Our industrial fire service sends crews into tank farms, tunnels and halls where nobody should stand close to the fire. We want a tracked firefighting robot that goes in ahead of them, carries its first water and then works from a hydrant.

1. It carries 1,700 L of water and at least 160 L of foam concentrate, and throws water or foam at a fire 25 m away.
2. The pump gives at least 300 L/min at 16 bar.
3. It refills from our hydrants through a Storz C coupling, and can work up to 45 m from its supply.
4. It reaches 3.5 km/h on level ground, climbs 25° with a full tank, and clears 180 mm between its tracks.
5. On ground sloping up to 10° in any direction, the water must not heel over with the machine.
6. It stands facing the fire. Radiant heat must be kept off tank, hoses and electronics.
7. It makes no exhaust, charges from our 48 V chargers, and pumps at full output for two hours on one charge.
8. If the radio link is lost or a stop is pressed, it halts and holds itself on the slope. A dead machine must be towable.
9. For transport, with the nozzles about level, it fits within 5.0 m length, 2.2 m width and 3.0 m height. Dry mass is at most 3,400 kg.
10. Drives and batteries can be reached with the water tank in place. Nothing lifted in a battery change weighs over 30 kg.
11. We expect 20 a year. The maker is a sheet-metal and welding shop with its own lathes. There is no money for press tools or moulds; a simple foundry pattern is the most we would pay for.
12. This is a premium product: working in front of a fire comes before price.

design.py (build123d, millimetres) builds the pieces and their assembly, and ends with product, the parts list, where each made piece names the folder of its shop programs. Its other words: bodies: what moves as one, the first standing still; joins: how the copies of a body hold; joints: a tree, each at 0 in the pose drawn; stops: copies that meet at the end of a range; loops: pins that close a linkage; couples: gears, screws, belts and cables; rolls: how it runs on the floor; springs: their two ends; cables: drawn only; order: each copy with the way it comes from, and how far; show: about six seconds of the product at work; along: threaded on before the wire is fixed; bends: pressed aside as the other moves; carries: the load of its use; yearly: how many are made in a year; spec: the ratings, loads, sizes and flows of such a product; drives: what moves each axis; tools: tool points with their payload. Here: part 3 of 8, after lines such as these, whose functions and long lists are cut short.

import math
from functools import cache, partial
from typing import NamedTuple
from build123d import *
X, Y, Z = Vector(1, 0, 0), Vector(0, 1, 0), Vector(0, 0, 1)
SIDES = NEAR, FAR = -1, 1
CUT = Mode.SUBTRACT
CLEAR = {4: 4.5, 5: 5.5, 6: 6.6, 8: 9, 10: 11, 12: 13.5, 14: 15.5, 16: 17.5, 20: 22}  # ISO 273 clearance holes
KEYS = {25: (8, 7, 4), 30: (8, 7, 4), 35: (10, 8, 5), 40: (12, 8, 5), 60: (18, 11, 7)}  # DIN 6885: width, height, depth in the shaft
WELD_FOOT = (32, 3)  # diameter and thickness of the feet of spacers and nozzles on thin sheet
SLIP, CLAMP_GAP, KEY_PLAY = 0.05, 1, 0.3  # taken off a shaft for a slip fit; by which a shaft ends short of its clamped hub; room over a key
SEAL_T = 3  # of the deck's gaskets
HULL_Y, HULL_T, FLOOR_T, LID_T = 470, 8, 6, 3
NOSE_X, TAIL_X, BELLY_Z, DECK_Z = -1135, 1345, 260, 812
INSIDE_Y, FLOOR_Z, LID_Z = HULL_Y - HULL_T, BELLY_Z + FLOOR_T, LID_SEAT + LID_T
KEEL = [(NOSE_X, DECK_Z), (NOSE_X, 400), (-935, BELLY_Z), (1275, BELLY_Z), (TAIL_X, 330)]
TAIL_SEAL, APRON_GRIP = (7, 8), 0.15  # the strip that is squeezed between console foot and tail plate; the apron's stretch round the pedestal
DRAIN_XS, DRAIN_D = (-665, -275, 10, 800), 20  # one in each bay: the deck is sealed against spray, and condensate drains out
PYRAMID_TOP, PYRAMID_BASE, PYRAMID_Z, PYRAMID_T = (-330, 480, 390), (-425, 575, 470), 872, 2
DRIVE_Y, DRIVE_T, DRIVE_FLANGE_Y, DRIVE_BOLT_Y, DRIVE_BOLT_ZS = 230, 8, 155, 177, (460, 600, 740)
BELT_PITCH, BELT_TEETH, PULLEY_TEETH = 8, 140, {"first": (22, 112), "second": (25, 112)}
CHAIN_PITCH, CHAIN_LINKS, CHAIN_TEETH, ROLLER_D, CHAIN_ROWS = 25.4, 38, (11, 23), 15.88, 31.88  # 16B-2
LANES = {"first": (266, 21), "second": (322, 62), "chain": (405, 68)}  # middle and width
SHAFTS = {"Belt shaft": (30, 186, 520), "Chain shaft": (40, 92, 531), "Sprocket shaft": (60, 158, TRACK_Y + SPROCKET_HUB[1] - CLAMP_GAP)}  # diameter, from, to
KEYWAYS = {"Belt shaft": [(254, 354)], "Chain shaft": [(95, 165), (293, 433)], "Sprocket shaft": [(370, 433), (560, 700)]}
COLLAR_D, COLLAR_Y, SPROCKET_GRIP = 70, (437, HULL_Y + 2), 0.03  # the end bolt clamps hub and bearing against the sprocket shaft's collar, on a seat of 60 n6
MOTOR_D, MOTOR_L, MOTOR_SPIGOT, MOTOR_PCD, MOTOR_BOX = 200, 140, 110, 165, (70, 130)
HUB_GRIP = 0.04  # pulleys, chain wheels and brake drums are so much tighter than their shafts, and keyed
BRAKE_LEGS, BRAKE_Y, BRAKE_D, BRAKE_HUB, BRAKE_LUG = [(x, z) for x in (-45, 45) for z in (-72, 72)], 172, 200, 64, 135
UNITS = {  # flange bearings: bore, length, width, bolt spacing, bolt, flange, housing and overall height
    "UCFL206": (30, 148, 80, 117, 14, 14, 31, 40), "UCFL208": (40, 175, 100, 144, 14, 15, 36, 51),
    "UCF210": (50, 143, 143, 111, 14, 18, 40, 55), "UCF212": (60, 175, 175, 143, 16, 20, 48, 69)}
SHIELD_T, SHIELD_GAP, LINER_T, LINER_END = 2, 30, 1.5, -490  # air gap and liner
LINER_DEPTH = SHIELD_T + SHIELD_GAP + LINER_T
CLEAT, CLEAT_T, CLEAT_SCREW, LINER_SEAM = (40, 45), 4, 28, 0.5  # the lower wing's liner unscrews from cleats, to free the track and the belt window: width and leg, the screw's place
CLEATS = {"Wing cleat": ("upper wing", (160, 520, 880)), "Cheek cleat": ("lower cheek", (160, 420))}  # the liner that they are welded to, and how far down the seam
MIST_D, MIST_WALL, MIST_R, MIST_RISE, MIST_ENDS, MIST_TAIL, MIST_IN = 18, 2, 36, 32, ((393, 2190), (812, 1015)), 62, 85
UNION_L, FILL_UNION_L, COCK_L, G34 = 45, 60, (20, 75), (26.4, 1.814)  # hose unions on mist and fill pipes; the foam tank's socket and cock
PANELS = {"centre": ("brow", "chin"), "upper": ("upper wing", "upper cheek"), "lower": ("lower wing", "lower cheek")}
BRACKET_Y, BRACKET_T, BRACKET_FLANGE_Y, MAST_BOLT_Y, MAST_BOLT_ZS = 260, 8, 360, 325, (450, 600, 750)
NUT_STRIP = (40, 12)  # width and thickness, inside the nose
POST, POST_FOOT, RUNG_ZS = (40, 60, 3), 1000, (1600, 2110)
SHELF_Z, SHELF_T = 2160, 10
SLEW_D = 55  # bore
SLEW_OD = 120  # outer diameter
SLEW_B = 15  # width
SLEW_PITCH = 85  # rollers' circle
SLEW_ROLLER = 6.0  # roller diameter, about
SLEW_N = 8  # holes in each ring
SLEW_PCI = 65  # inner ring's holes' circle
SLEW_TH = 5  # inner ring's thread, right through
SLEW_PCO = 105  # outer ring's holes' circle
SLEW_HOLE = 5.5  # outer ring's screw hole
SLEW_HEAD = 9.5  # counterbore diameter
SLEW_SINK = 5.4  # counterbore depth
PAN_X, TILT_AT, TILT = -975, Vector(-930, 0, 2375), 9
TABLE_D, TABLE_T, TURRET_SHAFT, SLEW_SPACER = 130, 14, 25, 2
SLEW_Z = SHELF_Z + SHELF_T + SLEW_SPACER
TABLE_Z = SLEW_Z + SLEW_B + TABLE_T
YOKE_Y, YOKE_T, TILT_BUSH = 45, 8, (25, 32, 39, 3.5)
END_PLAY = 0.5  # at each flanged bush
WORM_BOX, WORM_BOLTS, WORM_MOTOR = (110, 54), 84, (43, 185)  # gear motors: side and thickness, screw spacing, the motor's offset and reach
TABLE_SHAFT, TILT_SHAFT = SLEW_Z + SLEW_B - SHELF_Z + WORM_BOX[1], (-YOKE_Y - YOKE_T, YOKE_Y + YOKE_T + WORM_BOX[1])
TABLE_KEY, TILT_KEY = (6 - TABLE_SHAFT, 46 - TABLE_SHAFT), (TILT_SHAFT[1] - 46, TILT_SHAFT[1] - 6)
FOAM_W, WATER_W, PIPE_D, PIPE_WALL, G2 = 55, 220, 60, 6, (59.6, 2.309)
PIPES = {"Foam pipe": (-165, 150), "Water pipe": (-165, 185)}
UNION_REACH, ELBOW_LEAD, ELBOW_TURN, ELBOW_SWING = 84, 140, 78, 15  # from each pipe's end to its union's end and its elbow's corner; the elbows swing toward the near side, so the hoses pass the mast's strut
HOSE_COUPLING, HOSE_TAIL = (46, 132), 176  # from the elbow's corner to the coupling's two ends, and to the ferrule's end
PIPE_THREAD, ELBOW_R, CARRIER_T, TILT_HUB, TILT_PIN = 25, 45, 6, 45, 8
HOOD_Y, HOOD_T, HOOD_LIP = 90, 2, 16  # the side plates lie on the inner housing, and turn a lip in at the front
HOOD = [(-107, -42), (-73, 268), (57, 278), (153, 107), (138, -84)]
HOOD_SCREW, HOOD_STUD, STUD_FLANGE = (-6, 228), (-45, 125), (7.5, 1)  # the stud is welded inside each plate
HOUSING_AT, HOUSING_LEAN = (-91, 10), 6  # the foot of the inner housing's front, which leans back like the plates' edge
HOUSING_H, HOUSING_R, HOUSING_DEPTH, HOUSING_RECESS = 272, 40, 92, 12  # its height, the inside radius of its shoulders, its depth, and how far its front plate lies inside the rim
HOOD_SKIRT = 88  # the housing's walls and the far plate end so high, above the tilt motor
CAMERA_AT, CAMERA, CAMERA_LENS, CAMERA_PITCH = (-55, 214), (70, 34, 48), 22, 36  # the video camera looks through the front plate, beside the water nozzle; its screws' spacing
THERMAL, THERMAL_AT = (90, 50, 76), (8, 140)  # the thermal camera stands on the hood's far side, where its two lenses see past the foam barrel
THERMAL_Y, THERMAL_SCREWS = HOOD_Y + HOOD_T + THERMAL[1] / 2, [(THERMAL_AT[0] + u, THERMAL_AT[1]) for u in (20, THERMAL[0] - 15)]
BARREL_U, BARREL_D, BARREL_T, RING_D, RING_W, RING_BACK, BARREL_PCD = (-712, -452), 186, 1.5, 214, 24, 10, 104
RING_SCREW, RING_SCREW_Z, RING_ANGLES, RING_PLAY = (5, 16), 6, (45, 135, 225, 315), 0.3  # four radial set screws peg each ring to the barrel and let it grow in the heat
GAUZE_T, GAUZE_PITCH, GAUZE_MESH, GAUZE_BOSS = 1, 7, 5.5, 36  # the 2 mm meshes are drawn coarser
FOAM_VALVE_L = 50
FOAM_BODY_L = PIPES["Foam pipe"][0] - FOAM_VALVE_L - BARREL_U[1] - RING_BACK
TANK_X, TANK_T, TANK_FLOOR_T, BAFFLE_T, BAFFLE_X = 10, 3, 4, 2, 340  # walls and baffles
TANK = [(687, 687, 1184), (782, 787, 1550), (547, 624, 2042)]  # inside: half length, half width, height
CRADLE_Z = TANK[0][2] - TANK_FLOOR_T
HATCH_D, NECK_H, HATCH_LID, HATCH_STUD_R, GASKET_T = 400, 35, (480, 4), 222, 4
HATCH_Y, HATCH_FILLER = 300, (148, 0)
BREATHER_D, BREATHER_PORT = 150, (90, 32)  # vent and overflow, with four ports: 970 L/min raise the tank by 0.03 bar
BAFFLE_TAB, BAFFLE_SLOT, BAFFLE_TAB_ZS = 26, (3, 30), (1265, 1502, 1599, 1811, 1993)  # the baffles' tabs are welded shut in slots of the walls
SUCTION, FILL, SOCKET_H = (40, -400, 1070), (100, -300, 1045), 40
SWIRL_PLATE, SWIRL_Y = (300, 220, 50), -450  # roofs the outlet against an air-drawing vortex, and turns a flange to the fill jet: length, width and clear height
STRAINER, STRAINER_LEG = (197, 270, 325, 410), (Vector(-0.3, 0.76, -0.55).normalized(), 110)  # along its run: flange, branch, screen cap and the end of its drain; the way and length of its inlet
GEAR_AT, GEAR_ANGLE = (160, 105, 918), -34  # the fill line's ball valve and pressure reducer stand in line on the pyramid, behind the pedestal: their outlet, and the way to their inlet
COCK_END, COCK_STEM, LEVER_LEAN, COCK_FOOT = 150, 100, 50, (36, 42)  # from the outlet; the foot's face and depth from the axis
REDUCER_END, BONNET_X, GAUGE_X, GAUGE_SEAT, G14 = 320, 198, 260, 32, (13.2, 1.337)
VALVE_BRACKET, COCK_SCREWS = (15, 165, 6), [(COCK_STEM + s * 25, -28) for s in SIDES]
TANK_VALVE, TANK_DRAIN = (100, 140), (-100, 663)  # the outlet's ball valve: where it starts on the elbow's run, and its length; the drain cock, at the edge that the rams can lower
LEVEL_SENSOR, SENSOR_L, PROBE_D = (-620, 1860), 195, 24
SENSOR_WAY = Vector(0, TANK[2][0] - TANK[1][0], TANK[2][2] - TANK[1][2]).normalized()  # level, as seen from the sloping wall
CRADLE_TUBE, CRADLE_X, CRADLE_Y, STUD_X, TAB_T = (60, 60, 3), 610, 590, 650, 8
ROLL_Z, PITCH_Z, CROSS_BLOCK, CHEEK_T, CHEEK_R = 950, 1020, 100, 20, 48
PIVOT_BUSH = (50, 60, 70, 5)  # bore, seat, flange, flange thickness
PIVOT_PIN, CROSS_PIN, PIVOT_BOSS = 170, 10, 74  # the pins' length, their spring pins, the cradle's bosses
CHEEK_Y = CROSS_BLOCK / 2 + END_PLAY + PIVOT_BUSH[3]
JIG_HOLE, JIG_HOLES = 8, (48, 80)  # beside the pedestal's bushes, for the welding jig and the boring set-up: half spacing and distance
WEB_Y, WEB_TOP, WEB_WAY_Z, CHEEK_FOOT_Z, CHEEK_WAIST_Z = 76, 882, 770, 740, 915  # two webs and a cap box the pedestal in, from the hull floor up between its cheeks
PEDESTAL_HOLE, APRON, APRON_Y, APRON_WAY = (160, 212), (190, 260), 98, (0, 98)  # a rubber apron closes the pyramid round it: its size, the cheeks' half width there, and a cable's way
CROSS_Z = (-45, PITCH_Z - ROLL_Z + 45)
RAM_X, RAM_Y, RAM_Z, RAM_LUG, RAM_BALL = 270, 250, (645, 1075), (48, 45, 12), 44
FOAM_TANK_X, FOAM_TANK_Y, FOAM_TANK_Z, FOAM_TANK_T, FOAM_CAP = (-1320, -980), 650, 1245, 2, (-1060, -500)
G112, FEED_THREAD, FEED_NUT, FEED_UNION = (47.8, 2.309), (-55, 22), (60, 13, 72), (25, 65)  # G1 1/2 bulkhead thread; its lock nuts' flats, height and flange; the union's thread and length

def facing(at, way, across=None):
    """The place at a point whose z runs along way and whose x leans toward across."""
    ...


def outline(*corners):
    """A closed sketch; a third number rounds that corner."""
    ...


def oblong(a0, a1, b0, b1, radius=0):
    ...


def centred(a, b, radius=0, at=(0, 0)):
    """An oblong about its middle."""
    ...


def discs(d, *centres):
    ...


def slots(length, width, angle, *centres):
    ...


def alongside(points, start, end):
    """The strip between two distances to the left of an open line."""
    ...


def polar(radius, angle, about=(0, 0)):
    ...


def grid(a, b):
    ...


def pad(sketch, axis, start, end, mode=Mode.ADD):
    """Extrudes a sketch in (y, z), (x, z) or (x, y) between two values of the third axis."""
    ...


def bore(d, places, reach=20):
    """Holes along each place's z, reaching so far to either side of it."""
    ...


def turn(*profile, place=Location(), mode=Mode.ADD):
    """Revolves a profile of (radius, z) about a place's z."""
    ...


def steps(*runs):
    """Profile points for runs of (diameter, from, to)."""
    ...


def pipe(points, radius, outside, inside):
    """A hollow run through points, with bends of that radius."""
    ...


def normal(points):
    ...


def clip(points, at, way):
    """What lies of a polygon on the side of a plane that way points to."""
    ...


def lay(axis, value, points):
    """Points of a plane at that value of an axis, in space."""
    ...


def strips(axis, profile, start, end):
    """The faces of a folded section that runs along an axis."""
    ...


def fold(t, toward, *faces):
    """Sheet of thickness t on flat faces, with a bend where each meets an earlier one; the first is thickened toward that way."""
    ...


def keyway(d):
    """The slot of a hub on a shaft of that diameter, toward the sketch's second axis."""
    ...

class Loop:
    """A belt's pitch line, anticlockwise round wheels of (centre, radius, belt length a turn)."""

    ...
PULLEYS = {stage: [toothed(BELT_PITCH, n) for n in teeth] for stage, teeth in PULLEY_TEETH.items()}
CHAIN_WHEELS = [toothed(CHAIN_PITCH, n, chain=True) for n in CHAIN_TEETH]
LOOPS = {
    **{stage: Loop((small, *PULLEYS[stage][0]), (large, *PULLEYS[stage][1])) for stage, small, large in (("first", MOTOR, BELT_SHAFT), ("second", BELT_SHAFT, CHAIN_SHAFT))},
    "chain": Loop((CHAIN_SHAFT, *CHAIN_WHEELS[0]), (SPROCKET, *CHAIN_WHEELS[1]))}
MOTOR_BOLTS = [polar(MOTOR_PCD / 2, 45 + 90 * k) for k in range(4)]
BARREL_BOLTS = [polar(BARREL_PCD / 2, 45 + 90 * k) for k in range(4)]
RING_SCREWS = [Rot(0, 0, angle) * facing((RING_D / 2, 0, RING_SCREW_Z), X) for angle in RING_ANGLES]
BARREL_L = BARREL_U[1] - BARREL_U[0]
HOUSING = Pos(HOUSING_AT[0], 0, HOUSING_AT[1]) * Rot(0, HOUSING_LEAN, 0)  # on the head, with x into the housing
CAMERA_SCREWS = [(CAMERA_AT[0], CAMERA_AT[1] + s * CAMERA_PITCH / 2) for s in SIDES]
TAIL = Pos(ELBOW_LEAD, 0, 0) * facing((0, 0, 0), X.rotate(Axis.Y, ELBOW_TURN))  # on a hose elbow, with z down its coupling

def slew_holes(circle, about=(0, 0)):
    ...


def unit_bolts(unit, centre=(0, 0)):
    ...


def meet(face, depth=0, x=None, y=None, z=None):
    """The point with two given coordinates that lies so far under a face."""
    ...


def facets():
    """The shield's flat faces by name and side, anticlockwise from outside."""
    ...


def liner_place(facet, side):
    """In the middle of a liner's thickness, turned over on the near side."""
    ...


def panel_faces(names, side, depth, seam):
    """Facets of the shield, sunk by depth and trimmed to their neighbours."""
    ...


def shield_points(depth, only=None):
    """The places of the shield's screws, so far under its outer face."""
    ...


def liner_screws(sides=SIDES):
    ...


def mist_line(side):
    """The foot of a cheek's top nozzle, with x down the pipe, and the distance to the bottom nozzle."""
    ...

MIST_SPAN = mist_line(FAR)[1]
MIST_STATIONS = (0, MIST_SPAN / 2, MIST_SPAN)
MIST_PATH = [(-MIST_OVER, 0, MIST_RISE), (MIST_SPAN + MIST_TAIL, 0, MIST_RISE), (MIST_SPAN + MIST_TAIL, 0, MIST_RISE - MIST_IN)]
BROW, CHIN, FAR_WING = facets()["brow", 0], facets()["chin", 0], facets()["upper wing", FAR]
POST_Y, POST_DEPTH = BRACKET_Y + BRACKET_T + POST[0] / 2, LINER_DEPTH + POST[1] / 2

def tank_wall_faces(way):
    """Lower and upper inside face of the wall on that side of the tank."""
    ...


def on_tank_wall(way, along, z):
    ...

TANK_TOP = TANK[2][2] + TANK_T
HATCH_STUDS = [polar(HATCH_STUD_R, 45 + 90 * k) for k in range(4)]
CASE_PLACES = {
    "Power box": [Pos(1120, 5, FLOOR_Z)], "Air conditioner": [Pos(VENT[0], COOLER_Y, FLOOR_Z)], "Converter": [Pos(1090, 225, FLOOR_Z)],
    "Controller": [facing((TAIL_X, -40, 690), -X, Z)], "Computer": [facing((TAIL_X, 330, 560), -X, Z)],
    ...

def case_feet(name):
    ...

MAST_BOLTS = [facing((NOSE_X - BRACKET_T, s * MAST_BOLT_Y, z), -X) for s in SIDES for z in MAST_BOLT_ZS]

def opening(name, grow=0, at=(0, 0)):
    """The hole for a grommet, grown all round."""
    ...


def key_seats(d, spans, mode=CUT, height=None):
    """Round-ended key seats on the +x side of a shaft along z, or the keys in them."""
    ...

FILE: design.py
def make_shaft(name):
    with BuildPart() as shaft:
        d, start, end = SHAFTS[name]
        r = d / 2
        tip = [(r, end - 1), (r - 1, end), (0, end)]
        if name == "Sprocket shaft":
            seat, collar, (back, face) = r + SPROCKET_GRIP / 2, COLLAR_D / 2, COLLAR_Y
            tip = [(r, back), (collar - 1, back), (collar, back + 1), (collar, face), (seat, face), (seat, end - 1), (seat - 1, end), (8, end), (8, end - 34), (0, end - 34)]
        turn((0, start), (r - 1, start), (r, start + 1), *tip)
        key_seats(d, KEYWAYS[name])
    return shaft.part


def make_key(d, span):
    with BuildPart() as key:
        key_seats(d, [span], Mode.ADD, KEYS[d][1])
    return key.part


def make_unit_housing(unit):
    with BuildPart() as housing:
        d, length, width, spacing, bolt, flange, hub, _ = UNITS[unit]
        ear = (length - spacing) / 2
        if "FL" in unit:
            pad(Face(Loop(*[wheel for s in SIDES for wheel in (((s * spacing / 2, 0), ear, 1), ((0, 0), width / 2, 1))]).wire()), "z", 0, flange)
        else:
            pad(oblong(-length / 2, length / 2, -length / 2, length / 2, ear), "z", 0, flange)
        waist = min(width / 2 - 1, d + 8)
        turn((0, 0), (waist, 0), (waist, flange), (waist - 4, hub), (0, hub))
        bore(1.3 * d + 0.2, [Location()], hub + 1)
        bore(bolt + 2 + (bolt > 14), [Pos(*hole) for hole in unit_bolts(unit)], flange + 1)
    return housing.part


def make_unit_ring(unit):
    with BuildPart() as ring:
        d, height = UNITS[unit][0], UNITS[unit][7]
        turn((d / 2, 2), (0.65 * d, 2), (0.65 * d, height), (d / 2, height))
    return ring.part


def toothing(places, tooth):
    """A closed line of teeth; each has the same corners about its place."""
    return Wire.make_polygon([(place * Pos(*corner)).position for place in places for corner in tooth])


def make_pulley(stage, k, d):
    """Pulley k of a belt stage, 8M, on a shaft of diameter d."""
    with BuildPart() as pulley:
        half, teeth, r = LANES[stage][1] / 2 + 2, PULLEY_TEETH[stage][k], PULLEYS[stage][k][0] - 0.69
        grooves = [Rot(0, 0, LOOPS[stage].phase(k, BELT_PITCH) + 360 / teeth * i) * Pos(r, 0) for i in range(teeth)]
        holes = [(discs(d - HUB_GRIP) + keyway(d)).wire(), *(discs(60, *[polar(0.62 * r, 60 * i) for i in range(6)]).wires() if k else [])]
        pad(Face(toothing(grooves, [(-4.5 / r, -3), (-3.6, -1.7), (-3.6, 1.7), (-4.5 / r, 3)]), holes), "y", -half, half)
        for s in SIDES if k == 0 else ():
            pad(discs(2 * r + 10) - discs(d + 10), "y", s * half, s * (half + 1.5))
    return pulley.part


def make_belt(stage):
    with BuildPart() as belt:
        half, loop = LANES[stage][1] / 2, LOOPS[stage]
        teeth = toothing([loop.at(k * BELT_PITCH) for k in range(BELT_TEETH)], [(-0.69, -2.2), (-4, -1.2), (-4, 1.2), (-0.69, 2.2)])
        pad(Face(loop.wire(1.9), [teeth]), "y", -half, half)
    return belt.part


def make_chain_wheel(k, d):
    with BuildPart() as wheel:
        r, teeth, half = CHAIN_WHEELS[k][0], CHAIN_TEETH[k], LANES["chain"][1] / 2 - 2
        for s in SIDES:
            pad(discs(2 * r + 14), "y", s * CHAIN_ROWS / 2 - 8, s * CHAIN_ROWS / 2 + 8)
        gap = outline((r - ROLLER_D / 2 - 0.05, -5.4, 6), (r + 9, -13), (r + 9, 13), (r - ROLLER_D / 2 - 0.05, 5.4, 6)).face()
        pad(discs(1.6 * d), "y", -half, half)
        pad(Compound([gap.rotate(Axis.Z, LOOPS["chain"].phase(k, CHAIN_PITCH) + 360 / teeth * i) for i in range(teeth)]), "y", -half, half, CUT)
        pad(discs(d - HUB_GRIP) + keyway(d), "y", -half, half, CUT)
    return wheel.part


def make_chain():
    with BuildPart() as chain:
        loop, half = LOOPS["chain"], LANES["chain"][1] / 2
        pins = [tuple(loop.at(k * CHAIN_PITCH).position)[:2] for k in range(CHAIN_LINKS)]
        pad(discs(ROLLER_D, *pins), "y", 2 - half, half - 2)
        inner, outer = CHAIN_ROWS / 2 - 8.5, CHAIN_ROWS / 2 + 8.5
        for plates in ((2 - half, -outer), (-inner, inner), (outer, half - 2)):
            pad(loop.band(-10.5, 10.5), "y", *plates)
    return chain.part


def make_motor_case():
    with BuildPart() as case:
        r = MOTOR_D / 2
        turn((15.1, 3), (MOTOR_SPIGOT / 2, 3), (MOTOR_SPIGOT / 2, 0), (r, 0), (r, -20), *[p for k in range(4) for p in steps((MOTOR_D - 16, -20 - 24 * k, -32 - 24 * k), (MOTOR_D, -32 - 24 * k, -44 - 24 * k))],
             (r - 20, -MOTOR_L), (0, -MOTOR_L), (0, -115), (55.2, -115), (55.2, -30), (15.1, -30))
        bore(10, [Pos(*hole) for hole in MOTOR_BOLTS], 19)
        pad(oblong(r - 22, MOTOR_BOX[1], -MOTOR_BOX[0] / 2, MOTOR_BOX[0] / 2, 4), "z", 8 - MOTOR_L, 8 - MOTOR_L + MOTOR_BOX[0])  # terminal box
    return case.part


def make_motor_rotor():
    with BuildPart() as rotor:
        turn((0, -114), (55, -114), (55, -31), (15, -31), (15, 60), (0, 60))
        key_seats(30, [(22, 58)], Mode.ADD, KEYS[30][1])
    return rotor.part


def make_brake_plate():
    """Centres itself on the drum's hub while its bolts are slack."""
    with BuildPart() as plate:
        pad(discs(BRAKE_D + 40) + oblong(0, BRAKE_LUG + 15, -30, 30, 8), "z", BRAKE_Y, BRAKE_Y + 6)
        pad(discs(22, *BRAKE_LEGS), "z", BRAKE_Y + 6, DRIVE_Y)
        pad(discs(BRAKE_D - 0.4), "z", BRAKE_Y - 60, BRAKE_Y)  # shoes, springs, release coil and release cam
        pad(discs(BRAKE_HUB + 0.4), "z", 0, BRAKE_Y + 6, CUT)
        pad(discs(10, *BRAKE_LEGS), "z", DRIVE_Y - 22, DRIVE_Y, CUT)
    return plate.part


def make_brake_drum():
    with BuildPart() as drum:
        (d, back, _), r, hub, tip = SHAFTS["Chain shaft"], BRAKE_D / 2, BRAKE_HUB / 2, BRAKE_Y + 5
        seat = (d - HUB_GRIP) / 2
        turn((seat, back), (r + 6, back), (r + 10, back + 4), (r + 10, BRAKE_Y - 1), (r, BRAKE_Y - 1), (r, back + 10), (hub, back + 10), (hub, tip), (seat, tip))
        pad(keyway(d).rotate(Axis.Z, -90), "z", back, tip, CUT)
    return drum.part


# Shield and mast

def make_shield_panel(panel, side=0):
    with BuildPart() as sheet:
        names = PANELS[panel]
        fold(SHIELD_T, normal(facets()[names[0], side]), *panel_faces(names, side, SHIELD_T, 0.3 if side else 1.2))
        bore(CLEAR[8], shield_points(0, [(name, side) for name in names]), 5)
        if panel == "upper":
            bore(CLEAR[6], [mist_line(side)[0] * Pos(s, 0, 0) for s in MIST_STATIONS], 5)
            bore(MIST_D + 8, [mist_line(side)[0] * Pos(MIST_SPAN + MIST_TAIL, 0, 0)], 5)
    return sheet.part


def make_centre_liner():
    with BuildPart() as sheet:
        fold(LINER_T, -X, *panel_faces(PANELS["centre"], 0, LINER_DEPTH, 0))
    return sheet.part


def make_side_liner(facet):
    """A flat plate that serves either side."""
    with BuildPart() as sheet:
        local = Plane(liner_place(facet, FAR)).to_local_coords
        corners = clip(*panel_faces([facet], FAR, LINER_DEPTH, LINER_SEAM * (facet == "lower wing")), X * LINER_END, -X)
        pad(outline(*map(local, corners)), "z", -LINER_T / 2, LINER_T / 2)
        if facet == "lower wing":
            bore(CLEAR[6], [Pos(local(place.position)) for place in liner_screws([FAR])], 5)
        if facet == "upper cheek":
            bore(MIST_D + 8, [Pos(local((mist_line(FAR)[0] * Pos(MIST_SPAN + MIST_TAIL, 0, -LINER_DEPTH)).position))], 5)
    return sheet.part


def make_cleat(name):
    with BuildPart() as cleat:
        (width, leg), angle = CLEAT, normal(facets()["lower wing", FAR]).get_angle(normal(facets()[CLEATS[name][0], FAR]))
        fold(CLEAT_T, -Z, *strips("x", [(leg, 0), (0, 0), polar(leg, 180 + angle)], -width / 2, width / 2))
        bore(6, [Pos(0, CLEAT_SCREW)], CLEAT_T + 1)
    return cleat.part


def make_shield_spacer():
    with BuildPart() as spacer:
        (foot, t), tapped = WELD_FOOT, SHIELD_GAP - 18
        turn((0, 0), (foot / 2, 0), (foot / 2, t), (8, t), (8, SHIELD_GAP), (4, SHIELD_GAP), (4, tapped), (0, tapped))
    return spacer.part


def make_mist_pipe():
    with BuildPart() as tube:
        pipe(MIST_PATH, MIST_R, MIST_D, MIST_D - 2 * MIST_WALL)
        bore(4, [Pos(s, 0, MIST_RISE + MIST_D / 2) for s in MIST_STATIONS], 4)
    return tube.part


def make_mist_nozzle():
    with BuildPart() as tee:
        turn((0, 0), *steps((WELD_FOOT[0], 0, WELD_FOOT[1]), (16, WELD_FOOT[1], MIST_RISE), (22, MIST_RISE, MIST_RISE + 24), (14, MIST_RISE + 24, MIST_RISE + 30), (19, MIST_RISE + 30, MIST_RISE + 38)), (4, MIST_RISE + 45), (0, MIST_RISE + 45))
        turn((0, -20), *steps((30, -20, -13), (26, -13, 13), (30, 13, 20)), (0, 20), place=facing(Z * MIST_RISE, X))
        bore(MIST_D + 0.2, [facing(Z * MIST_RISE, X)], 21)
        pad(discs(3), "z", MIST_RISE, MIST_RISE + 45, CUT)
        pad(discs(6), "z", 0, 14, CUT)
    return tee.part


def make_mist_cap():
    with BuildPart() as cap:
        turn((0, 0), (MIST_D / 2, 0), (MIST_D / 2, 6, 4), (0, 6))
    return cap.part


def make_mist_plug():
    with BuildPart() as plug:
        turn((0, -10), *steps((MIST_D + 0.2, -10, 0), (26, 0, 6)), (0, 6))
    return plug.part


def make_mist_union():
    """Its cutting ring bites on the pipe below z = 0."""
    with BuildPart() as union:
        turn((MIST_D / 2, -15), *steps((26, -15, 22), (22, 22, UNION_L)), (6, UNION_L), (6, 0), (MIST_D / 2, 0))
        for start, end in ((-15, 0), (6, 22)):
            pad(hexagon(32) - discs(24), "z", start, end)
    return union.part


def make_mast_bracket(side):
    with BuildPart() as bracket:
        y = side * BRACKET_Y
        front = [meet(face, LINER_DEPTH, y=0, z=z) for face, z in ((CHIN, 440), (CHIN, 925), (BROW, 985), (BROW, 1160))]
        web = [(p.X, p.Z) for p in front] + [(-1415, 1135), (FOAM_TANK_X[0] - 20, LID_Z), (NOSE_X, LID_Z), (NOSE_X, KEEL[1][1])]
        fold(BRACKET_T, side * Y, lay("y", y, web), strips("z", [(NOSE_X, y), (NOSE_X, side * BRACKET_FLANGE_Y)], 410, 790)[0])
        pad(outline((-1340, 500, 30), (-1215, 470, 30), (-1215, 750, 30), (-1420, 750, 30)), "y", y, y + side * BRACKET_T, CUT)
        bore(CLEAR[12], MAST_BOLTS)
    return bracket.part


def make_nut_strip():
    with BuildPart() as strip:
        width, t = NUT_STRIP
        pad(oblong(-width / 2, width / 2, MAST_BOLT_ZS[0] - 25, MAST_BOLT_ZS[-1] + 25, 5), "x", 0, t)
        pad(discs(12, *[(0, z) for z in MAST_BOLT_ZS]), "x", 0, t, CUT)
    return strip.part


def make_turret_shelf():
    with BuildPart() as shelf:
        front, rear, wide = -1152, PAN_X + 72, POST_Y + POST[0] / 2 + 4
        half = [(front, wide, 5), (front + 75, wide, 10), (rear, 75, 30)]
        pad(outline(*half, *[(x, -y, r) for x, y, r in half[::-1]]), "z", SHELF_Z, SHELF_Z + SHELF_T)
        pad(discs(TURRET_SHAFT + 25, (PAN_X, 0)), "z", SHELF_Z, SLEW_Z, CUT)
        pad(discs(5, *slew_holes(SLEW_PCO, (PAN_X, 0))), "z", SHELF_Z, SLEW_Z, CUT)
        pad(discs(6, *[(PAN_X + a, b) for a, b in grid(WORM_BOLTS, WORM_BOLTS)]), "z", SHELF_Z, SLEW_Z, CUT)
    return shelf.part


# Turret

def make_slew_outer_ring():
    p, h, c = SLEW_PITCH / 2, SLEW_ROLLER * 0.707, SLEW_B / 2
    with BuildPart() as ring:
        with BuildSketch(Plane.XZ):
            with BuildLine():  # the V is the rollers' track
                Polyline((p + 0.25, 0), (SLEW_OD / 2, 0), (SLEW_OD / 2, SLEW_B), (p + 0.25, SLEW_B), (p + 0.25, c + h), (p + 0.25 + h, c), (p + 0.25, c - h), close=True)
            make_face()
        revolve(axis=Axis.Z)
        chamfer(ring.edges().filter_by(GeomType.CIRCLE).group_by(SortBy.RADIUS)[-1], SLEW_B * 0.05)
        with Locations((0, 0, SLEW_B)):
            with PolarLocations(SLEW_PCO / 2, SLEW_N):
                CounterBoreHole(SLEW_HOLE / 2, SLEW_HEAD / 2, SLEW_SINK)
    return ring.part


def make_slew_inner_ring():
    p, h, c = SLEW_PITCH / 2, SLEW_ROLLER * 0.707, SLEW_B / 2
    with BuildPart() as ring:
        with BuildSketch(Plane.XZ):
            with BuildLine():  # the row of crossed rollers is drawn as one ridge on this ring
                Polyline((SLEW_D / 2, 0), (p - 0.25, 0), (p - 0.25, c - h), (p, c - h), (p + h, c), (p, c + h), (p - 0.25, c + h), (p - 0.25, SLEW_B), (SLEW_D / 2, SLEW_B), close=True)
            make_face()
        revolve(axis=Axis.Z)
        chamfer(ring.edges().filter_by(GeomType.CIRCLE).group_by(SortBy.RADIUS)[0], SLEW_B * 0.05)
        with PolarLocations(SLEW_PCI / 2, SLEW_N):
            Cylinder(SLEW_TH / 2, 2 * SLEW_B, mode=Mode.SUBTRACT)  # tapped through
    return ring.part


def make_slew_spacer():
    with BuildPart() as spacer:
        pad(discs(SLEW_OD + 6) - discs(SLEW_PITCH + SLEW_ROLLER + 1, (0, 0)) - discs(CLEAR[5], *slew_holes(SLEW_PCO)), "z", -SLEW_SPACER, 0)
    return spacer.part


def make_turntable():
    with BuildPart() as table:
        r = TURRET_SHAFT / 2
        turn((0, -TABLE_SHAFT), (r - 1, -TABLE_SHAFT), (r, 1 - TABLE_SHAFT), (r, -6), (SLEW_D / 2 - 0.52, -6), (SLEW_D / 2 - 0.02, -5.5), (SLEW_D / 2 - 0.02, 0), (38, 0), (38, 2),
             (TABLE_D / 2, 2), (TABLE_D / 2, TABLE_T), (0, TABLE_T))
        pad(discs(CLEAR[5], *slew_holes(SLEW_PCI)), "z", 0, TABLE_T, CUT)
        key_seats(TURRET_SHAFT, [TABLE_KEY])
    return table.part


def make_yoke_cheek():
    with BuildPart() as cheek:
        (x, _, z), faces = tuple(TILT_AT - Vector(PAN_X, 0, TABLE_Z)), (-YOKE_T / 2, YOKE_T / 2)
        half = WORM_BOX[0] / 2 + 1
        pad(outline((-34, 0), (34, 0), (x + half, z - half, 12), (x + half, z + half, 12), (x - half, z + half, 12), (x - half, z - half, 20)), "y", *faces)
        pad(discs(TILT_BUSH[1], (x, z)), "y", *faces, CUT)
        pad(discs(6, *[(x + a, z + b) for a, b in grid(WORM_BOLTS, WORM_BOLTS)]), "y", *faces, CUT)
    return cheek.part


def make_bush(sizes, length):
    with BuildPart() as bush:
        d, seat, flange, t = sizes
        turn((d / 2 + 0.04, -t), (flange / 2, -t), (flange / 2, 0), (seat / 2, 0), (seat / 2, length), (d / 2 + 0.04, length))
    return bush.part


def make_tilt_shaft():
    with BuildPart() as shaft:
        r, (start, end) = (TURRET_SHAFT - SLIP) / 2, TILT_SHAFT
        turn((0, start), (r - 1, start), (r, start + 1), (r, end - 1), (r - 1, end), (0, end))
        key_seats(TURRET_SHAFT, [TILT_KEY])
        bore(TILT_PIN, [facing((0, 0, 0), Y)])
    return shaft.part


def make_tilt_hub():
    with BuildPart() as hub:
        r, seat, half = TILT_HUB / 2, TURRET_SHAFT / 2, YOKE_Y - TILT_BUSH[3] - END_PLAY  # seat 25 H7, reamed after welding
        end = [(seat, half - 0.5), (seat + 0.5, half), (r - 0.5, half), (r, half - 0.5)]
        turn(*end, *[(a, -z) for a, z in end[::-1]])
        bore(TILT_PIN, [facing((0, 0, 0), Y)], TILT_HUB)
    return hub.part


def make_worm_case():
    """Seats on z = 0; the motor lies along -y, offset toward +x."""
    with BuildPart() as case:
        side, thick = WORM_BOX
        pad(oblong(-side / 2, side / 2, -side / 2, side / 2, 10), "z", 0, thick)
        offset, reach = WORM_MOTOR
        turn((0, 40), *steps((44, 40, 85), (52, 85, reach - 10), (40, reach - 10, reach)), (0, reach), place=facing((offset, 0, thick / 2), -Y))
        pad(discs(40.2), "z", 0, thick, CUT)
        pad(discs(64), "z", 15, thick - 15, CUT)
        pad(discs(CLEAR[6], *grid(WORM_BOLTS, WORM_BOLTS)), "z", 0, thick, CUT)
    return case.part


def make_worm_output(d=TURRET_SHAFT, sleeve=40, length=WORM_BOX[1]):
    with BuildPart() as output:
        turn((d / 2, 0.5), *steps((sleeve, 0.5, 15.2), (sleeve + 23, 15.2, length - 15.2), (sleeve, length - 15.2, length)), (d / 2, length))
        pad(keyway(d).rotate(Axis.Z, -90), "z", 0, length, CUT)
    return output.part


def make_carrier_cheek():
    """Its front and top edges carry the inner housing."""
    with BuildPart() as cheek:
        faces, front, top = (-CARRIER_T / 2, CARRIER_T / 2), HOUSING_RECESS + HOOD_T, HOUSING_H - HOOD_T
        edge = [(p.X, p.Z) for x, z in ((HOUSING_DEPTH, top), (front, top), (front, 0)) for p in [(HOUSING * Pos(x, 0, z)).position]]
        pad(outline((-30, -34, 15), (34, -34, 15), (34, edge[0][1] - 10, 8), *edge), "y", *faces)
        pad(discs(TILT_HUB + 0.4), "y", *faces, CUT)
        pad(slots(80, 50, 90, (-18, (FOAM_W + WATER_W) / 2)), "y", *faces, CUT)
    return cheek.part


def make_nozzle_pipe(name):
    with BuildPart() as tube:
        (start, end), r, bore_r, thread = PIPES[name], PIPE_D / 2, PIPE_D / 2 - PIPE_WALL, G2[0] / 2  # G2 at the front
        turn((bore_r, start), (thread - 2, start), (thread, start + 2), (thread, start + PIPE_THREAD + 8), (r, start + PIPE_THREAD + 10), (r, end), (bore_r, end))
    return tube.part


def arch(inset, foot):
    """The inner housing's section, so far inside its outer face."""
    half, top, r = HOOD_Y - inset, HOUSING_H - inset, HOUSING_R + HOOD_T - inset
    return outline((-half, foot), (half, foot), (half, top, r), (-half, top, r))


def make_hood_housing():
    """One strip, rolled over two shoulders."""
    with BuildPart() as housing:
        foot = HOOD_SKIRT - HOUSING_AT[1] + HOUSING_DEPTH * math.tan(math.radians(HOUSING_LEAN))
        pad(arch(0, foot) - arch(HOOD_T, 0), "x", 0, HOUSING_DEPTH)
        for d, (u, w) in ((CLEAR[6], HOOD_SCREW), (CLEAR[8], HOOD_STUD)):
            bore(d, [HOUSING.inverse() * facing((u, 0, w), Y)], HOOD_Y + 1)
    return housing.part


def make_hood_front():
    with BuildPart() as front:
        faces = HOUSING_RECESS, HOUSING_RECESS + HOOD_T
        pipes = [(0, (w - HOUSING_AT[1]) / math.cos(math.radians(HOUSING_LEAN)) + HOUSING_RECESS * math.tan(math.radians(HOUSING_LEAN))) for w in (FOAM_W, WATER_W)]
        pad(arch(HOOD_T + 0.2, 0), "x", *faces)
        pad(discs(PIPE_D + 10, *pipes) + discs(CAMERA_LENS + 1, CAMERA_AT) + discs(CLEAR[4], *CAMERA_SCREWS), "x", *faces, CUT)
    return front.part


def make_hood_side(side):
    with BuildPart() as plate:
        corners, y = lay("y", side * (HOOD_Y + HOOD_T), HOOD), side * (HOOD_Y + HOOD_T - HOOD_LIP)
        if side == FAR:
            corners = clip(corners, Z * HOOD_SKIRT, Z)
        foot, head = sorted(corners, key=lambda p: p.X)[:2]
        fold(HOOD_T, -side * Y, corners, [foot, head, Vector(head.X, y, head.Z), Vector(foot.X, y, foot.Z)])
        pad(discs(CLEAR[6], HOOD_SCREW, *(THERMAL_SCREWS if side == FAR else ())), "y", 0, side * 2 * HOOD_Y, CUT)
    return plate.part


def make_hood_stud():
    with BuildPart() as stud:
        d, t = STUD_FLANGE
        turn((0, 0), *steps((d, 0, t), (6, t, 12)), (0, 12))
    return stud.part


def make_camera():
    """Its face lies on x = 0."""
    with BuildPart() as camera:
        length, width, height = CAMERA
        pad(centred(width, height, 5), "x", 0, length)
        pad(discs(CAMERA_LENS), "x", -5, 0)
        pad(discs(4, *[(0, s * CAMERA_PITCH / 2) for s in SIDES]), "x", 0, 10, CUT)
    return camera.part


def make_thermal_camera():
    with BuildPart() as camera:
        length, width, height = THERMAL
        pad(centred(width, height, 5), "x", 0, length)
        pad(discs(30, *[(0, s * height / 4) for s in SIDES]), "x", -9, 0)
        pad(discs(6, *[(u - THERMAL_AT[0], 0) for u, _ in THERMAL_SCREWS]), "y", -width / 2, 12 - width / 2, CUT)
    return camera.part


def make_water_nozzle():
    """Screws on at z = 0 and throws along +z through an 11 mm bore."""
    with BuildPart() as nozzle:
        turn(*steps((76, -PIPE_THREAD, 0), (90, 0, 28), (74, 28, 40), (82, 40, 100), (70, 100, 122), (55, 122, 280), (58, 280, 296), (34, 296, 315), (26, 315, 365), (42, 365, 385), (22, 385, 405)),
             (5.5, 405), (5.5, 330), (20, 280), (24, 0), (G2[0] / 2, 0), (G2[0] / 2, -PIPE_THREAD))
    return nozzle.part


def make_foam_valve():
    with BuildPart() as valve:
        turn(*steps((84, -PIPE_THREAD, 0), (98, 0, FOAM_VALVE_L), (G2[0], FOAM_VALVE_L, FOAM_VALVE_L + PIPE_THREAD)), (24, FOAM_VALVE_L + PIPE_THREAD), (24, 0), (G2[0] / 2, 0), (G2[0] / 2, -PIPE_THREAD))
        pad(oblong(-46, 14, 36, 100, 12), "z", -20, FOAM_VALVE_L - 2)  # pattern motor
    return valve.part


def make_foam_nozzle():
    with BuildPart() as nozzle:
        turn(*steps((78, 0, 20), (88, 20, 100), (132, 100, 118), (118, 118, 200), (126, 200, FOAM_BODY_L)), (36, FOAM_BODY_L), (12, 130), (24, PIPE_THREAD), (G2[0] / 2, PIPE_THREAD), (G2[0] / 2, 0))
        bore(18, [facing((0, 0, 180), (1, k, 0)) for k in SIDES], 70)  # air inlets
        for z, reach in ((130, 100), (185, 84)):  # shut-off and pattern handles
            turn((0, 55), *steps((20, 55, reach - 16), (32, reach - 16, reach)), (0, reach), place=facing((0, 0, z), -X))
        pad(discs(6, *BARREL_BOLTS), "z", FOAM_BODY_L - 14, FOAM_BODY_L, CUT)
    return nozzle.part


def make_shell(outside, t, length):
    """A rolled sheet, standing on z = 0."""
    with BuildPart() as shell:
        turn((outside / 2 - t, 0), (outside / 2, 0), (outside / 2, length), (outside / 2 - t, length))
    return shell.part


def make_barrel_ring(rear):
    """The barrel's end sits 14 deep in each ring."""
    with BuildPart() as ring:
        r, seat, lip = RING_D / 2, BARREL_D / 2 + 0.1, 40 if rear else BARREL_D / 2 - 6
        back, mouth = -RING_BACK, RING_W - RING_BACK
        turn((lip, back), (r - 5, back), (r, back + 5), (r, mouth - 5), (r - 5, mouth), (seat + 1, mouth), (seat, mouth - 1), (seat, 0), (lip, 0))
        bore(RING_SCREW[0], RING_SCREWS, RING_SCREW[1])
        if rear:
            pad(discs(CLEAR[6], *BARREL_BOLTS), "z", back, 0, CUT)
    return ring.part


def make_foam_barrel():
    with BuildPart() as barrel:
        add(make_shell(BARREL_D, BARREL_T, BARREL_L - GAUZE_T))
        bore(RING_SCREW[0] + RING_PLAY, [Pos(0, 0, z) * place for z in (0, BARREL_L - 2 * RING_SCREW_Z) for place in RING_SCREWS])
    return barrel.part


def make_foam_screen():
    """Wire gauze, whose rim lies between the barrel's end and its ring."""
    with BuildPart() as screen:
        count = BARREL_D // GAUZE_PITCH // 2
        field = [(i * GAUZE_PITCH, j * GAUZE_PITCH) for i in range(-count, count + 1) for j in range(-count, count + 1)]
        meshes = [Wire.make_rect(GAUZE_MESH, GAUZE_MESH).moved(Pos(*at)) for at in field if GAUZE_BOSS / 2 + 5 < math.hypot(*at) < BARREL_D / 2 - 8]
        pad(Face(discs(BARREL_D - 0.2).wire(), meshes), "z", 0, GAUZE_T)
        turn((0, -3), (GAUZE_BOSS / 2, -3), (GAUZE_BOSS / 2, 6, 3), (0, 6))
    return screen.part


def make_hose_union():
    """Welds on at z = 0."""
    with BuildPart() as union:
        bore_r = PIPE_D / 2 - PIPE_WALL
        turn((bore_r, 0), *steps((PIPE_D, 0, 4), (78, 4, 20), (66, 20, 28), (72, 28, 56), (76, 56, 76), (66, 76, UNION_REACH)), (bore_r, UNION_REACH))
    return union.part


def make_hose_elbow():
    """Runs along +x from its union, and turns down to a G2 thread."""
    with BuildPart() as elbow:
        start, bore_d = HOSE_COUPLING[0], PIPE_D - 2 * PIPE_WALL
        pipe([X * UNION_REACH, TAIL.position, (TAIL * Pos(0, 0, start)).position], ELBOW_R, PIPE_D, bore_d)
        turn((bore_d / 2, start), *steps((G2[0], start, start + PIPE_THREAD)), (bore_d / 2, start + PIPE_THREAD), place=TAIL)
    return elbow.part


def make_turret_coupling():
    """A swivel and two lugged halves, along z from the elbow's corner."""
    with BuildPart() as coupling:
        (start, end), r = HOSE_COUPLING, G2[0] / 2
        body = [*steps((70, start, start + 6)), (40, start + 12), *steps((80, start + 12, start + 34), (74, start + 34, start + 40), (88, start + 40, start + 54), (80, start + 54, start + 58), (88, start + 58, end - 12)), (36, end)]
        turn((r, start), *dict.fromkeys(body), (24, end), (24, start + PIPE_THREAD), (r, start + PIPE_THREAD))
    return coupling.part

def make_hose_ferrule():
    with BuildPart() as ferrule:
        start = HOSE_COUPLING[1]
        turn((24, start), *steps((66, start, start + 6), (72, start + 6, HOSE_TAIL - 12)), (32, HOSE_TAIL), (24, HOSE_TAIL))
    return ferrule.part


# Water tank and levelling mount

def make_tank_wall(way):
    with BuildPart() as wall:
        fold(TANK_T, way, *tank_wall_faces(way)[::-1])
        with Locations(*[on_tank_wall(way, along, z) for along in ((0,) if way.X else (-BAFFLE_X, BAFFLE_X)) for z in BAFFLE_TAB_ZS]):
            Box(*BAFFLE_SLOT, 4 * TANK_T, mode=CUT)
        if way == X:
            bore(PROBE_D + 2, [on_tank_wall(X, *LEVEL_SENSOR)], 10)
    return wall.part


def make_tank_floor():
    with BuildPart() as floor:
        a, b, z = TANK[0]
        pad(oblong(-a, a, -b, b), "z", CRADLE_Z, z)
        pad(discs(54, SUCTION[:2], FILL[:2]) + discs(22, TANK_DRAIN), "z", CRADLE_Z, z, CUT)
    return floor.part


def make_swirl_plate():
    with BuildPart() as plate:
        (length, width, height), floor = SWIRL_PLATE, TANK[0][2]
        near, far, top = SWIRL_Y - width / 2, SWIRL_Y + width / 2, floor + height + TANK_T
        fold(TANK_T, Y, *strips("x", [(near, floor), (near, top), (far, top), (far, floor)], SUCTION[0] - length / 2, SUCTION[0] + length / 2))
    return plate.part


def make_tank_roof(side):
    """In two sheets that meet over the front baffle: the front one (-1) and the rear one (1)."""
    with BuildPart() as roof:
        a, b, z = TANK[2]
        pad(oblong(-BAFFLE_X, side * a, -b, b), "z", z, TANK_TOP)
        if side > 0:
            pad(discs(HATCH_D, (0, HATCH_Y)), "z", z, TANK_TOP, CUT)
    return roof.part


def wall_line(k):
    """The tank's inside from floor to roof, along x (0) or y (1), with notches at the folds for the welds and the water."""
    low, waist, top = (Vector(row[k], row[2]) for row in TANK)
    edge = [low - X * 90, low + (waist - low) * 0.16, low + (waist - low) * 0.93, waist + (top - waist) * 0.05, waist + (top - waist) * 0.94, top - X * 70]
    return [(p.X, p.Y) for p in edge]


def baffle_tabs(*ways):
    with Locations(*[on_tank_wall(way, 0, z) * Pos(0, 0, -TANK_T) for way in ways for z in BAFFLE_TAB_ZS]):
        Box(BAFFLE_T, BAFFLE_TAB, 2 * TANK_T)


def make_cross_baffle():
    with BuildPart() as baffle:
        faces, edge = (-BAFFLE_T / 2, BAFFLE_T / 2), wall_line(1)
        pad(outline(*edge, *[(-y, z) for y, z in edge[::-1]]), "x", *faces)
        pad(discs(420, *[(s * 330, TANK[1][2] + 30) for s in SIDES]), "x", *faces, CUT)
        baffle_tabs(-Y, Y)
    return baffle.part


def make_long_baffle():
    with BuildPart() as baffle:
        start = BAFFLE_X + BAFFLE_T / 2
        pad(outline(*wall_line(0), (start, TANK[2][2]), (start, TANK[0][2])), "y", -BAFFLE_T / 2, BAFFLE_T / 2)
        baffle_tabs(X)
    return baffle.part


def make_hatch_gasket():
    with BuildPart() as gasket:
        turn((HATCH_D / 2 - 8, 0), (HATCH_D / 2 + 11, 0), (HATCH_D / 2 + 11, GASKET_T), (HATCH_D / 2 - 8, GASKET_T))
    return gasket.part


def make_hatch_lid():
    with BuildPart() as lid:
        pad(discs(HATCH_LID[0]), "z", 0, HATCH_LID[1])
        pad(discs(CLEAR[12], *HATCH_STUDS), "z", 0, HATCH_LID[1], CUT)
        pad(discs(BREATHER_D) + discs(80, HATCH_FILLER), "z", 0, HATCH_LID[1], CUT)
    return lid.part


def make_breather():
    with BuildPart() as breather:
        r = BREATHER_D / 2
        turn((r, 0), (r + 4, 0), (r + 4, 40), (r + 18, 40), (r + 18, 44), (r, 52), (0, 52), (0, 46), (r, 44))
        for axis in "xy":
            pad(oblong(-BREATHER_PORT[0] / 2, BREATHER_PORT[0] / 2, 6, 6 + BREATHER_PORT[1], 4), axis, -BREATHER_D, BREATHER_D, CUT)
    return breather.part


def make_tank_socket():
    with BuildPart() as socket:
        turn((G2[0] / 2, 0), (36, 0), (36, SOCKET_H), (G2[0] / 2, SOCKET_H))
    return socket.part


def tank_fitting(z, run, d):
    """An elbow that screws up into its socket, at the origin, and runs along x at height z."""
    drop = z - CRADLE_Z + SOCKET_H
    turn((24, PIPE_THREAD), *steps((G2[0], PIPE_THREAD, 0), (78, 0, -12)), (24, -12))
    pipe([(0, 0, -10), (0, 0, drop), (run, 0, drop)], 55, d, 48)
    return facing((0, 0, drop), X * run)


def make_suction_elbow():
    with BuildPart() as elbow:
        run = TANK_VALVE[0]
        turn((24, 70), *steps((88, 70, run), (G2[0], run, run + PIPE_THREAD)), (24, run + PIPE_THREAD), place=tank_fitting(SUCTION[2], run, 70))
    return elbow.part


def make_tank_valve():
    """Open, with its lever along the hose."""
    with BuildPart() as valve:
        length = TANK_VALVE[1]
        turn((G2[0] / 2, 0), *steps((78, 0, 100), (86, 100, length - 5), (70, length - 5, length)), (24, length), (24, PIPE_THREAD), (G2[0] / 2, PIPE_THREAD))
        pad(discs(22, (0, 55)), "x", 30, 52)
        pad(slots(130, 24, 90, (0, 108)), "x", 52, 57)
    return valve.part


def make_fill_strainer():
    """The hose enters by the branch; the screen draws out forward, under a hexagon cap with a drain plug."""
    with BuildPart() as strainer:
        (flange, branch, cap, tip), (way, length) = STRAINER, STRAINER_LEG
        run = tank_fitting(FILL[2], -flange, 62)
        turn((24, 66), *steps((76, 66, 78), (64, 78, flange - 14), (96, flange - 14, flange), (74, flange, cap)), (0, cap), (0, branch + 30), (24, branch + 30), place=run)
        turn((0, cap), *steps((50, cap, cap + 50), (26, cap + 50, tip - 14), (32, tip - 14, tip)), (0, tip), place=run)
        add(extrude(hexagon(60).moved(run * Pos(0, 0, cap + 8)), amount=36, mode=Mode.PRIVATE))
        leg = facing(run.position - X * branch, way)
        turn((0, 0), *steps((66, 0, length - 44), (80, length - 44, length - 34), (70, length - 34, length - 28), (80, length - 28, length - 18), (60, length - 18, length)), (0, length), place=leg)
        bore(38, [leg * Pos(0, 0, length / 2)], length / 2)
        bore(48, [run * Pos(0, 0, branch - 10)], 40)
    return strainer.part


def make_fill_cock():
    """Open. The line runs along x from the hose's end, and the foot faces -y."""
    with BuildPart() as cock:
        line, (face, depth), seat = facing((0, 0, 0), X), COCK_FOOT, COCK_END - PIPE_THREAD
        turn((0, 0), *steps((58, 0, 42), (50, 42, 50), (62, 50, 70), (76, 70, seat), (62, seat, COCK_END)), (0, COCK_END), place=line)
        pad(oblong(COCK_STEM - 36, COCK_STEM + 36, -depth, -10, 5), "y", -face, 10)
        turn((0, 0), *steps((26, 0, 52), (14, 52, 64)), (0, 64), place=Pos(COCK_STEM, 0, 0) * Rot(LEVER_LEAN, 0, 0))
        pad(discs(38), "x", 0, seat, CUT)
        pad(discs(G112[0]), "x", seat, COCK_END, CUT)
        pad(discs(8, *COCK_SCREWS), "y", -face, 14 - face, CUT)
    return cock.part


def make_cock_lever():
    """About its stem."""
    with BuildPart() as lever:
        pad(alongside([(-16, 52), (24, 52), (50, 64), (150, 64)], 0, 5), "y", -12, 12)
        pad(discs(14), "z", 52, 57, CUT)
    return lever.part


def make_pressure_reducer():
    with BuildPart() as reducer:
        line, start, end = facing((0, 0, 0), X), COCK_END - PIPE_THREAD, REDUCER_END
        turn((0, start), *steps((G112[0], start, COCK_END), (60, COCK_END, COCK_END + 12), (78, COCK_END + 12, GAUGE_X - 22), (60, GAUGE_X - 22, end - 46), (74, end - 46, end - 34), (66, end - 34, end)), (0, end), place=line)
        turn((0, 0), *steps((62, 0, 42), (72, 42, 50)), (26, 50), (20, 82, 6), (8, 82), (8, 90), (0, 90), place=Pos(BONNET_X, 0, 0))  # spring bonnet and setting screw
        pad(discs(22, (GAUGE_X, 0)), "z", 0, GAUGE_SEAT)
        pad(discs(38), "x", start, end, CUT)
        pad(discs(G14[0], (GAUGE_X, 0)), "z", 0, GAUGE_SEAT, CUT)
    return reducer.part


def make_pressure_gauge():
    """Screws in at z = 0, and faces -y."""
    with BuildPart() as gauge:
        turn((0, -11), *steps((G14[0], -11, 0), (16, 0, 8)), (0, 8))
        turn((0, -11), (24, -11), (24, 9), (25, 9), (25, 13), (22, 13), (22, 11), (0, 11), place=facing(Z * 28, -Y))
    return gauge.part


def make_valve_bracket():
    with BuildPart() as bracket:
        (start, end, t), foot, top = VALVE_BRACKET, PYRAMID_Z - GEAR_AT[2], COCK_SCREWS[0][1] + 14
        faces = -COCK_FOOT[0] - t, -COCK_FOOT[0]
        pad(outline((start, foot), (end, foot), (end - 20, top, 6), (start, top, 6)), "y", *faces)
        pad(discs(CLEAR[8], *COCK_SCREWS), "y", *faces, CUT)
    return bracket.part


def make_level_sensor():
    with BuildPart() as sensor:
        turn((0, -20), *steps((50, -20, 40), (34, 40, 110), (46, 110, SENSOR_L - 20), (20, SENSOR_L - 20, SENSOR_L)), (0, SENSOR_L), place=facing((0, 0, 0), SENSOR_WAY))
        split(bisect_by=Plane.XY)
        pad(discs(PROBE_D), "z", -40, 0)
    return sensor.part


def make_cradle_rib():
    with BuildPart() as rib:
        end, faces = CRADLE_X - CRADLE_TUBE[0], (-CHEEK_T / 2, CHEEK_T / 2)
        half = [(end, CRADLE_Z), (end, CRADLE_Z - CRADLE_TUBE[1]), (110, PITCH_Z + 55, 40), (CHEEK_R - 14, PITCH_Z - CHEEK_R - 8, 30)]
        pad(outline(*half, *[(-c[0], *c[1:]) for c in half[::-1]]), "y", *faces)
        pad(discs(PIVOT_BOSS + 0.4, (0, PITCH_Z)), "y", *faces, CUT)
        x, _, z = CASE_PLACES["Inclinometer"][0].position
        pad(discs(6, *[(x - TANK_X + a, z + b) for a, b in case_feet("Inclinometer")]), "y", *faces, CUT)
    return rib.part


def make_pivot_boss():
    with BuildPart() as boss:
        r, seat, half = PIVOT_BOSS / 2, PIVOT_BUSH[1] / 2, CHEEK_T / 2  # seat 60 H7, line bored after welding
        end = [(seat, half - 1), (seat + 1, half), (r - 1, half), (r, half - 1)]
        turn(*end, *[(a, -z) for a, z in end[::-1]])
    return boss.part


def make_cradle_tab():
    """Lies in the end of a side tube, under its top wall."""
    with BuildPart() as tab:
        top, half = CRADLE_Z - CRADLE_TUBE[2], CRADLE_TUBE[0] / 2 - 2 * CRADLE_TUBE[2] - 1
        pad(outline((CRADLE_X - 40, -half), (STUD_X + 24, -half, 12), (STUD_X + 24, half, 12), (CRADLE_X - 40, half)), "z", top - TAB_T, top)
        bore(CLEAR[12] + 2, [Pos(STUD_X, 0, top)])
    return tab.part


def make_pedestal_cheek():
    with BuildPart() as cheek:
        half = [(160, CHEEK_FOOT_Z, 8), (WEB_Y + 28, LID_Z, 40), (WEB_Y + 18, CHEEK_WAIST_Z, 15), (CHEEK_R + 4, ROLL_Z - 15, 20), (CHEEK_R - 8, ROLL_Z + CHEEK_R, 32)]
        pad(outline(*half, *[(-c[0], *c[1:]) for c in half[::-1]]), "x", -CHEEK_T / 2, CHEEK_T / 2)
        pad(discs(PIVOT_BUSH[1], (0, ROLL_Z)) + discs(JIG_HOLE, *[(s * JIG_HOLES[0], ROLL_Z - JIG_HOLES[1]) for s in SIDES]), "x", -CHEEK_T / 2, CHEEK_T / 2, CUT)
    return cheek.part


def make_pedestal_web():
    """Takes the tank's fore-and-aft load from both cheeks down to the floor."""
    with BuildPart() as web:
        faces = -HULL_T / 2, HULL_T / 2
        half = [(CHEEK_Y + CHEEK_T, FLOOR_Z), (CHEEK_Y + CHEEK_T, CHEEK_FOOT_Z), (CHEEK_Y, CHEEK_FOOT_Z), (CHEEK_Y, WEB_TOP)]
        pad(outline(*half, *[(-x, z) for x, z in half[::-1]]), "y", *faces)
        pad(discs(2 * DRAIN_D, (0, FLOOR_Z)) + opening("Side grommet", at=(0, WEB_WAY_Z)), "y", *faces, CUT)
    return web.part


def make_pedestal_cap():
    with BuildPart() as cap:
        pad(centred(2 * CHEEK_Y, 2 * (WEB_Y + HULL_T)), "z", 0, FLOOR_T)
    return cap.part


def make_pedestal_apron():
    """Hugs cheeks, webs and the inclinometer's cable."""
    with BuildPart() as apron:
        pad(centred(*APRON, 15), "z", 0, SEAL_T)
        pad(centred(2 * (CHEEK_Y + CHEEK_T - APRON_GRIP), 2 * (WEB_Y + HULL_T - APRON_GRIP)) + discs(6, APRON_WAY), "z", 0, SEAL_T, CUT)
        for s in SIDES:
            pad(centred(CHEEK_T - 2 * APRON_GRIP, 2 * APRON_Y, at=(s * (CHEEK_Y + CHEEK_T / 2), 0)), "z", 0, SEAL_T, CUT)
    return apron.part


def make_pivot_cross():
    with BuildPart() as block:
        pad(oblong(-CROSS_BLOCK / 2, CROSS_BLOCK / 2, -CROSS_BLOCK / 2, CROSS_BLOCK / 2), "z", *CROSS_Z)
        bore(PIVOT_BUSH[0], [facing((0, 0, 0), X), facing((0, 0, PITCH_Z - ROLL_Z), Y)], CROSS_BLOCK)
        bore(CROSS_PIN, [facing((0, 0, 0), Y), facing((0, 0, PITCH_Z - ROLL_Z), X)], CROSS_BLOCK)
    return block.part


def make_pivot_pin():
    with BuildPart() as pin:
        r, half = (PIVOT_BUSH[0] - SLIP) / 2, PIVOT_PIN / 2
        turn((0, -half), (r - 1, -half), (r, 2 - half), (r, half - 2), (r - 1, half), (0, half))
        bore(CROSS_PIN, [facing((0, 0, 0), Y)], PIVOT_BUSH[0])
    return pin.part


def make_ram_lug():
    with BuildPart() as lug:
        width, height, t = RAM_LUG
        pad(outline((-width / 2, -height), (width / 2, -height), (width / 2, 26, 22), (-width / 2, 26, 22)), "y", -t / 2, t / 2)
        bore(16.4, [facing((0, 0, 0), Y)])
    return lug.part


def ram_eye(z, way):
    pad(discs(64, (0, z)), "y", -8, 8)
    pad(oblong(-20, 20, z, z + way * 50), "y", -8, 8)
    with Locations((0, 0, z)):
        Sphere(RAM_BALL / 2 + 0.05, mode=CUT)


def make_ram_case():
    with BuildPart() as case:
        ram_eye(0, 1)
        pad(slots(165, 84, 0, (42, 0)), "z", 48, 95)
        pad(discs(80), "z", 95, 292)
        pad(discs(72, (84, 0)), "z", 95, 150)
        pad(discs(40.2), "z", 100, 292, CUT)
    return case.part


def make_ram_rod():
    with BuildPart() as rod:
        top = RAM_Z[1] - RAM_Z[0]
        ram_eye(top, -1)
        pad(discs(40), "z", 185, top - 46)
    return rod.part
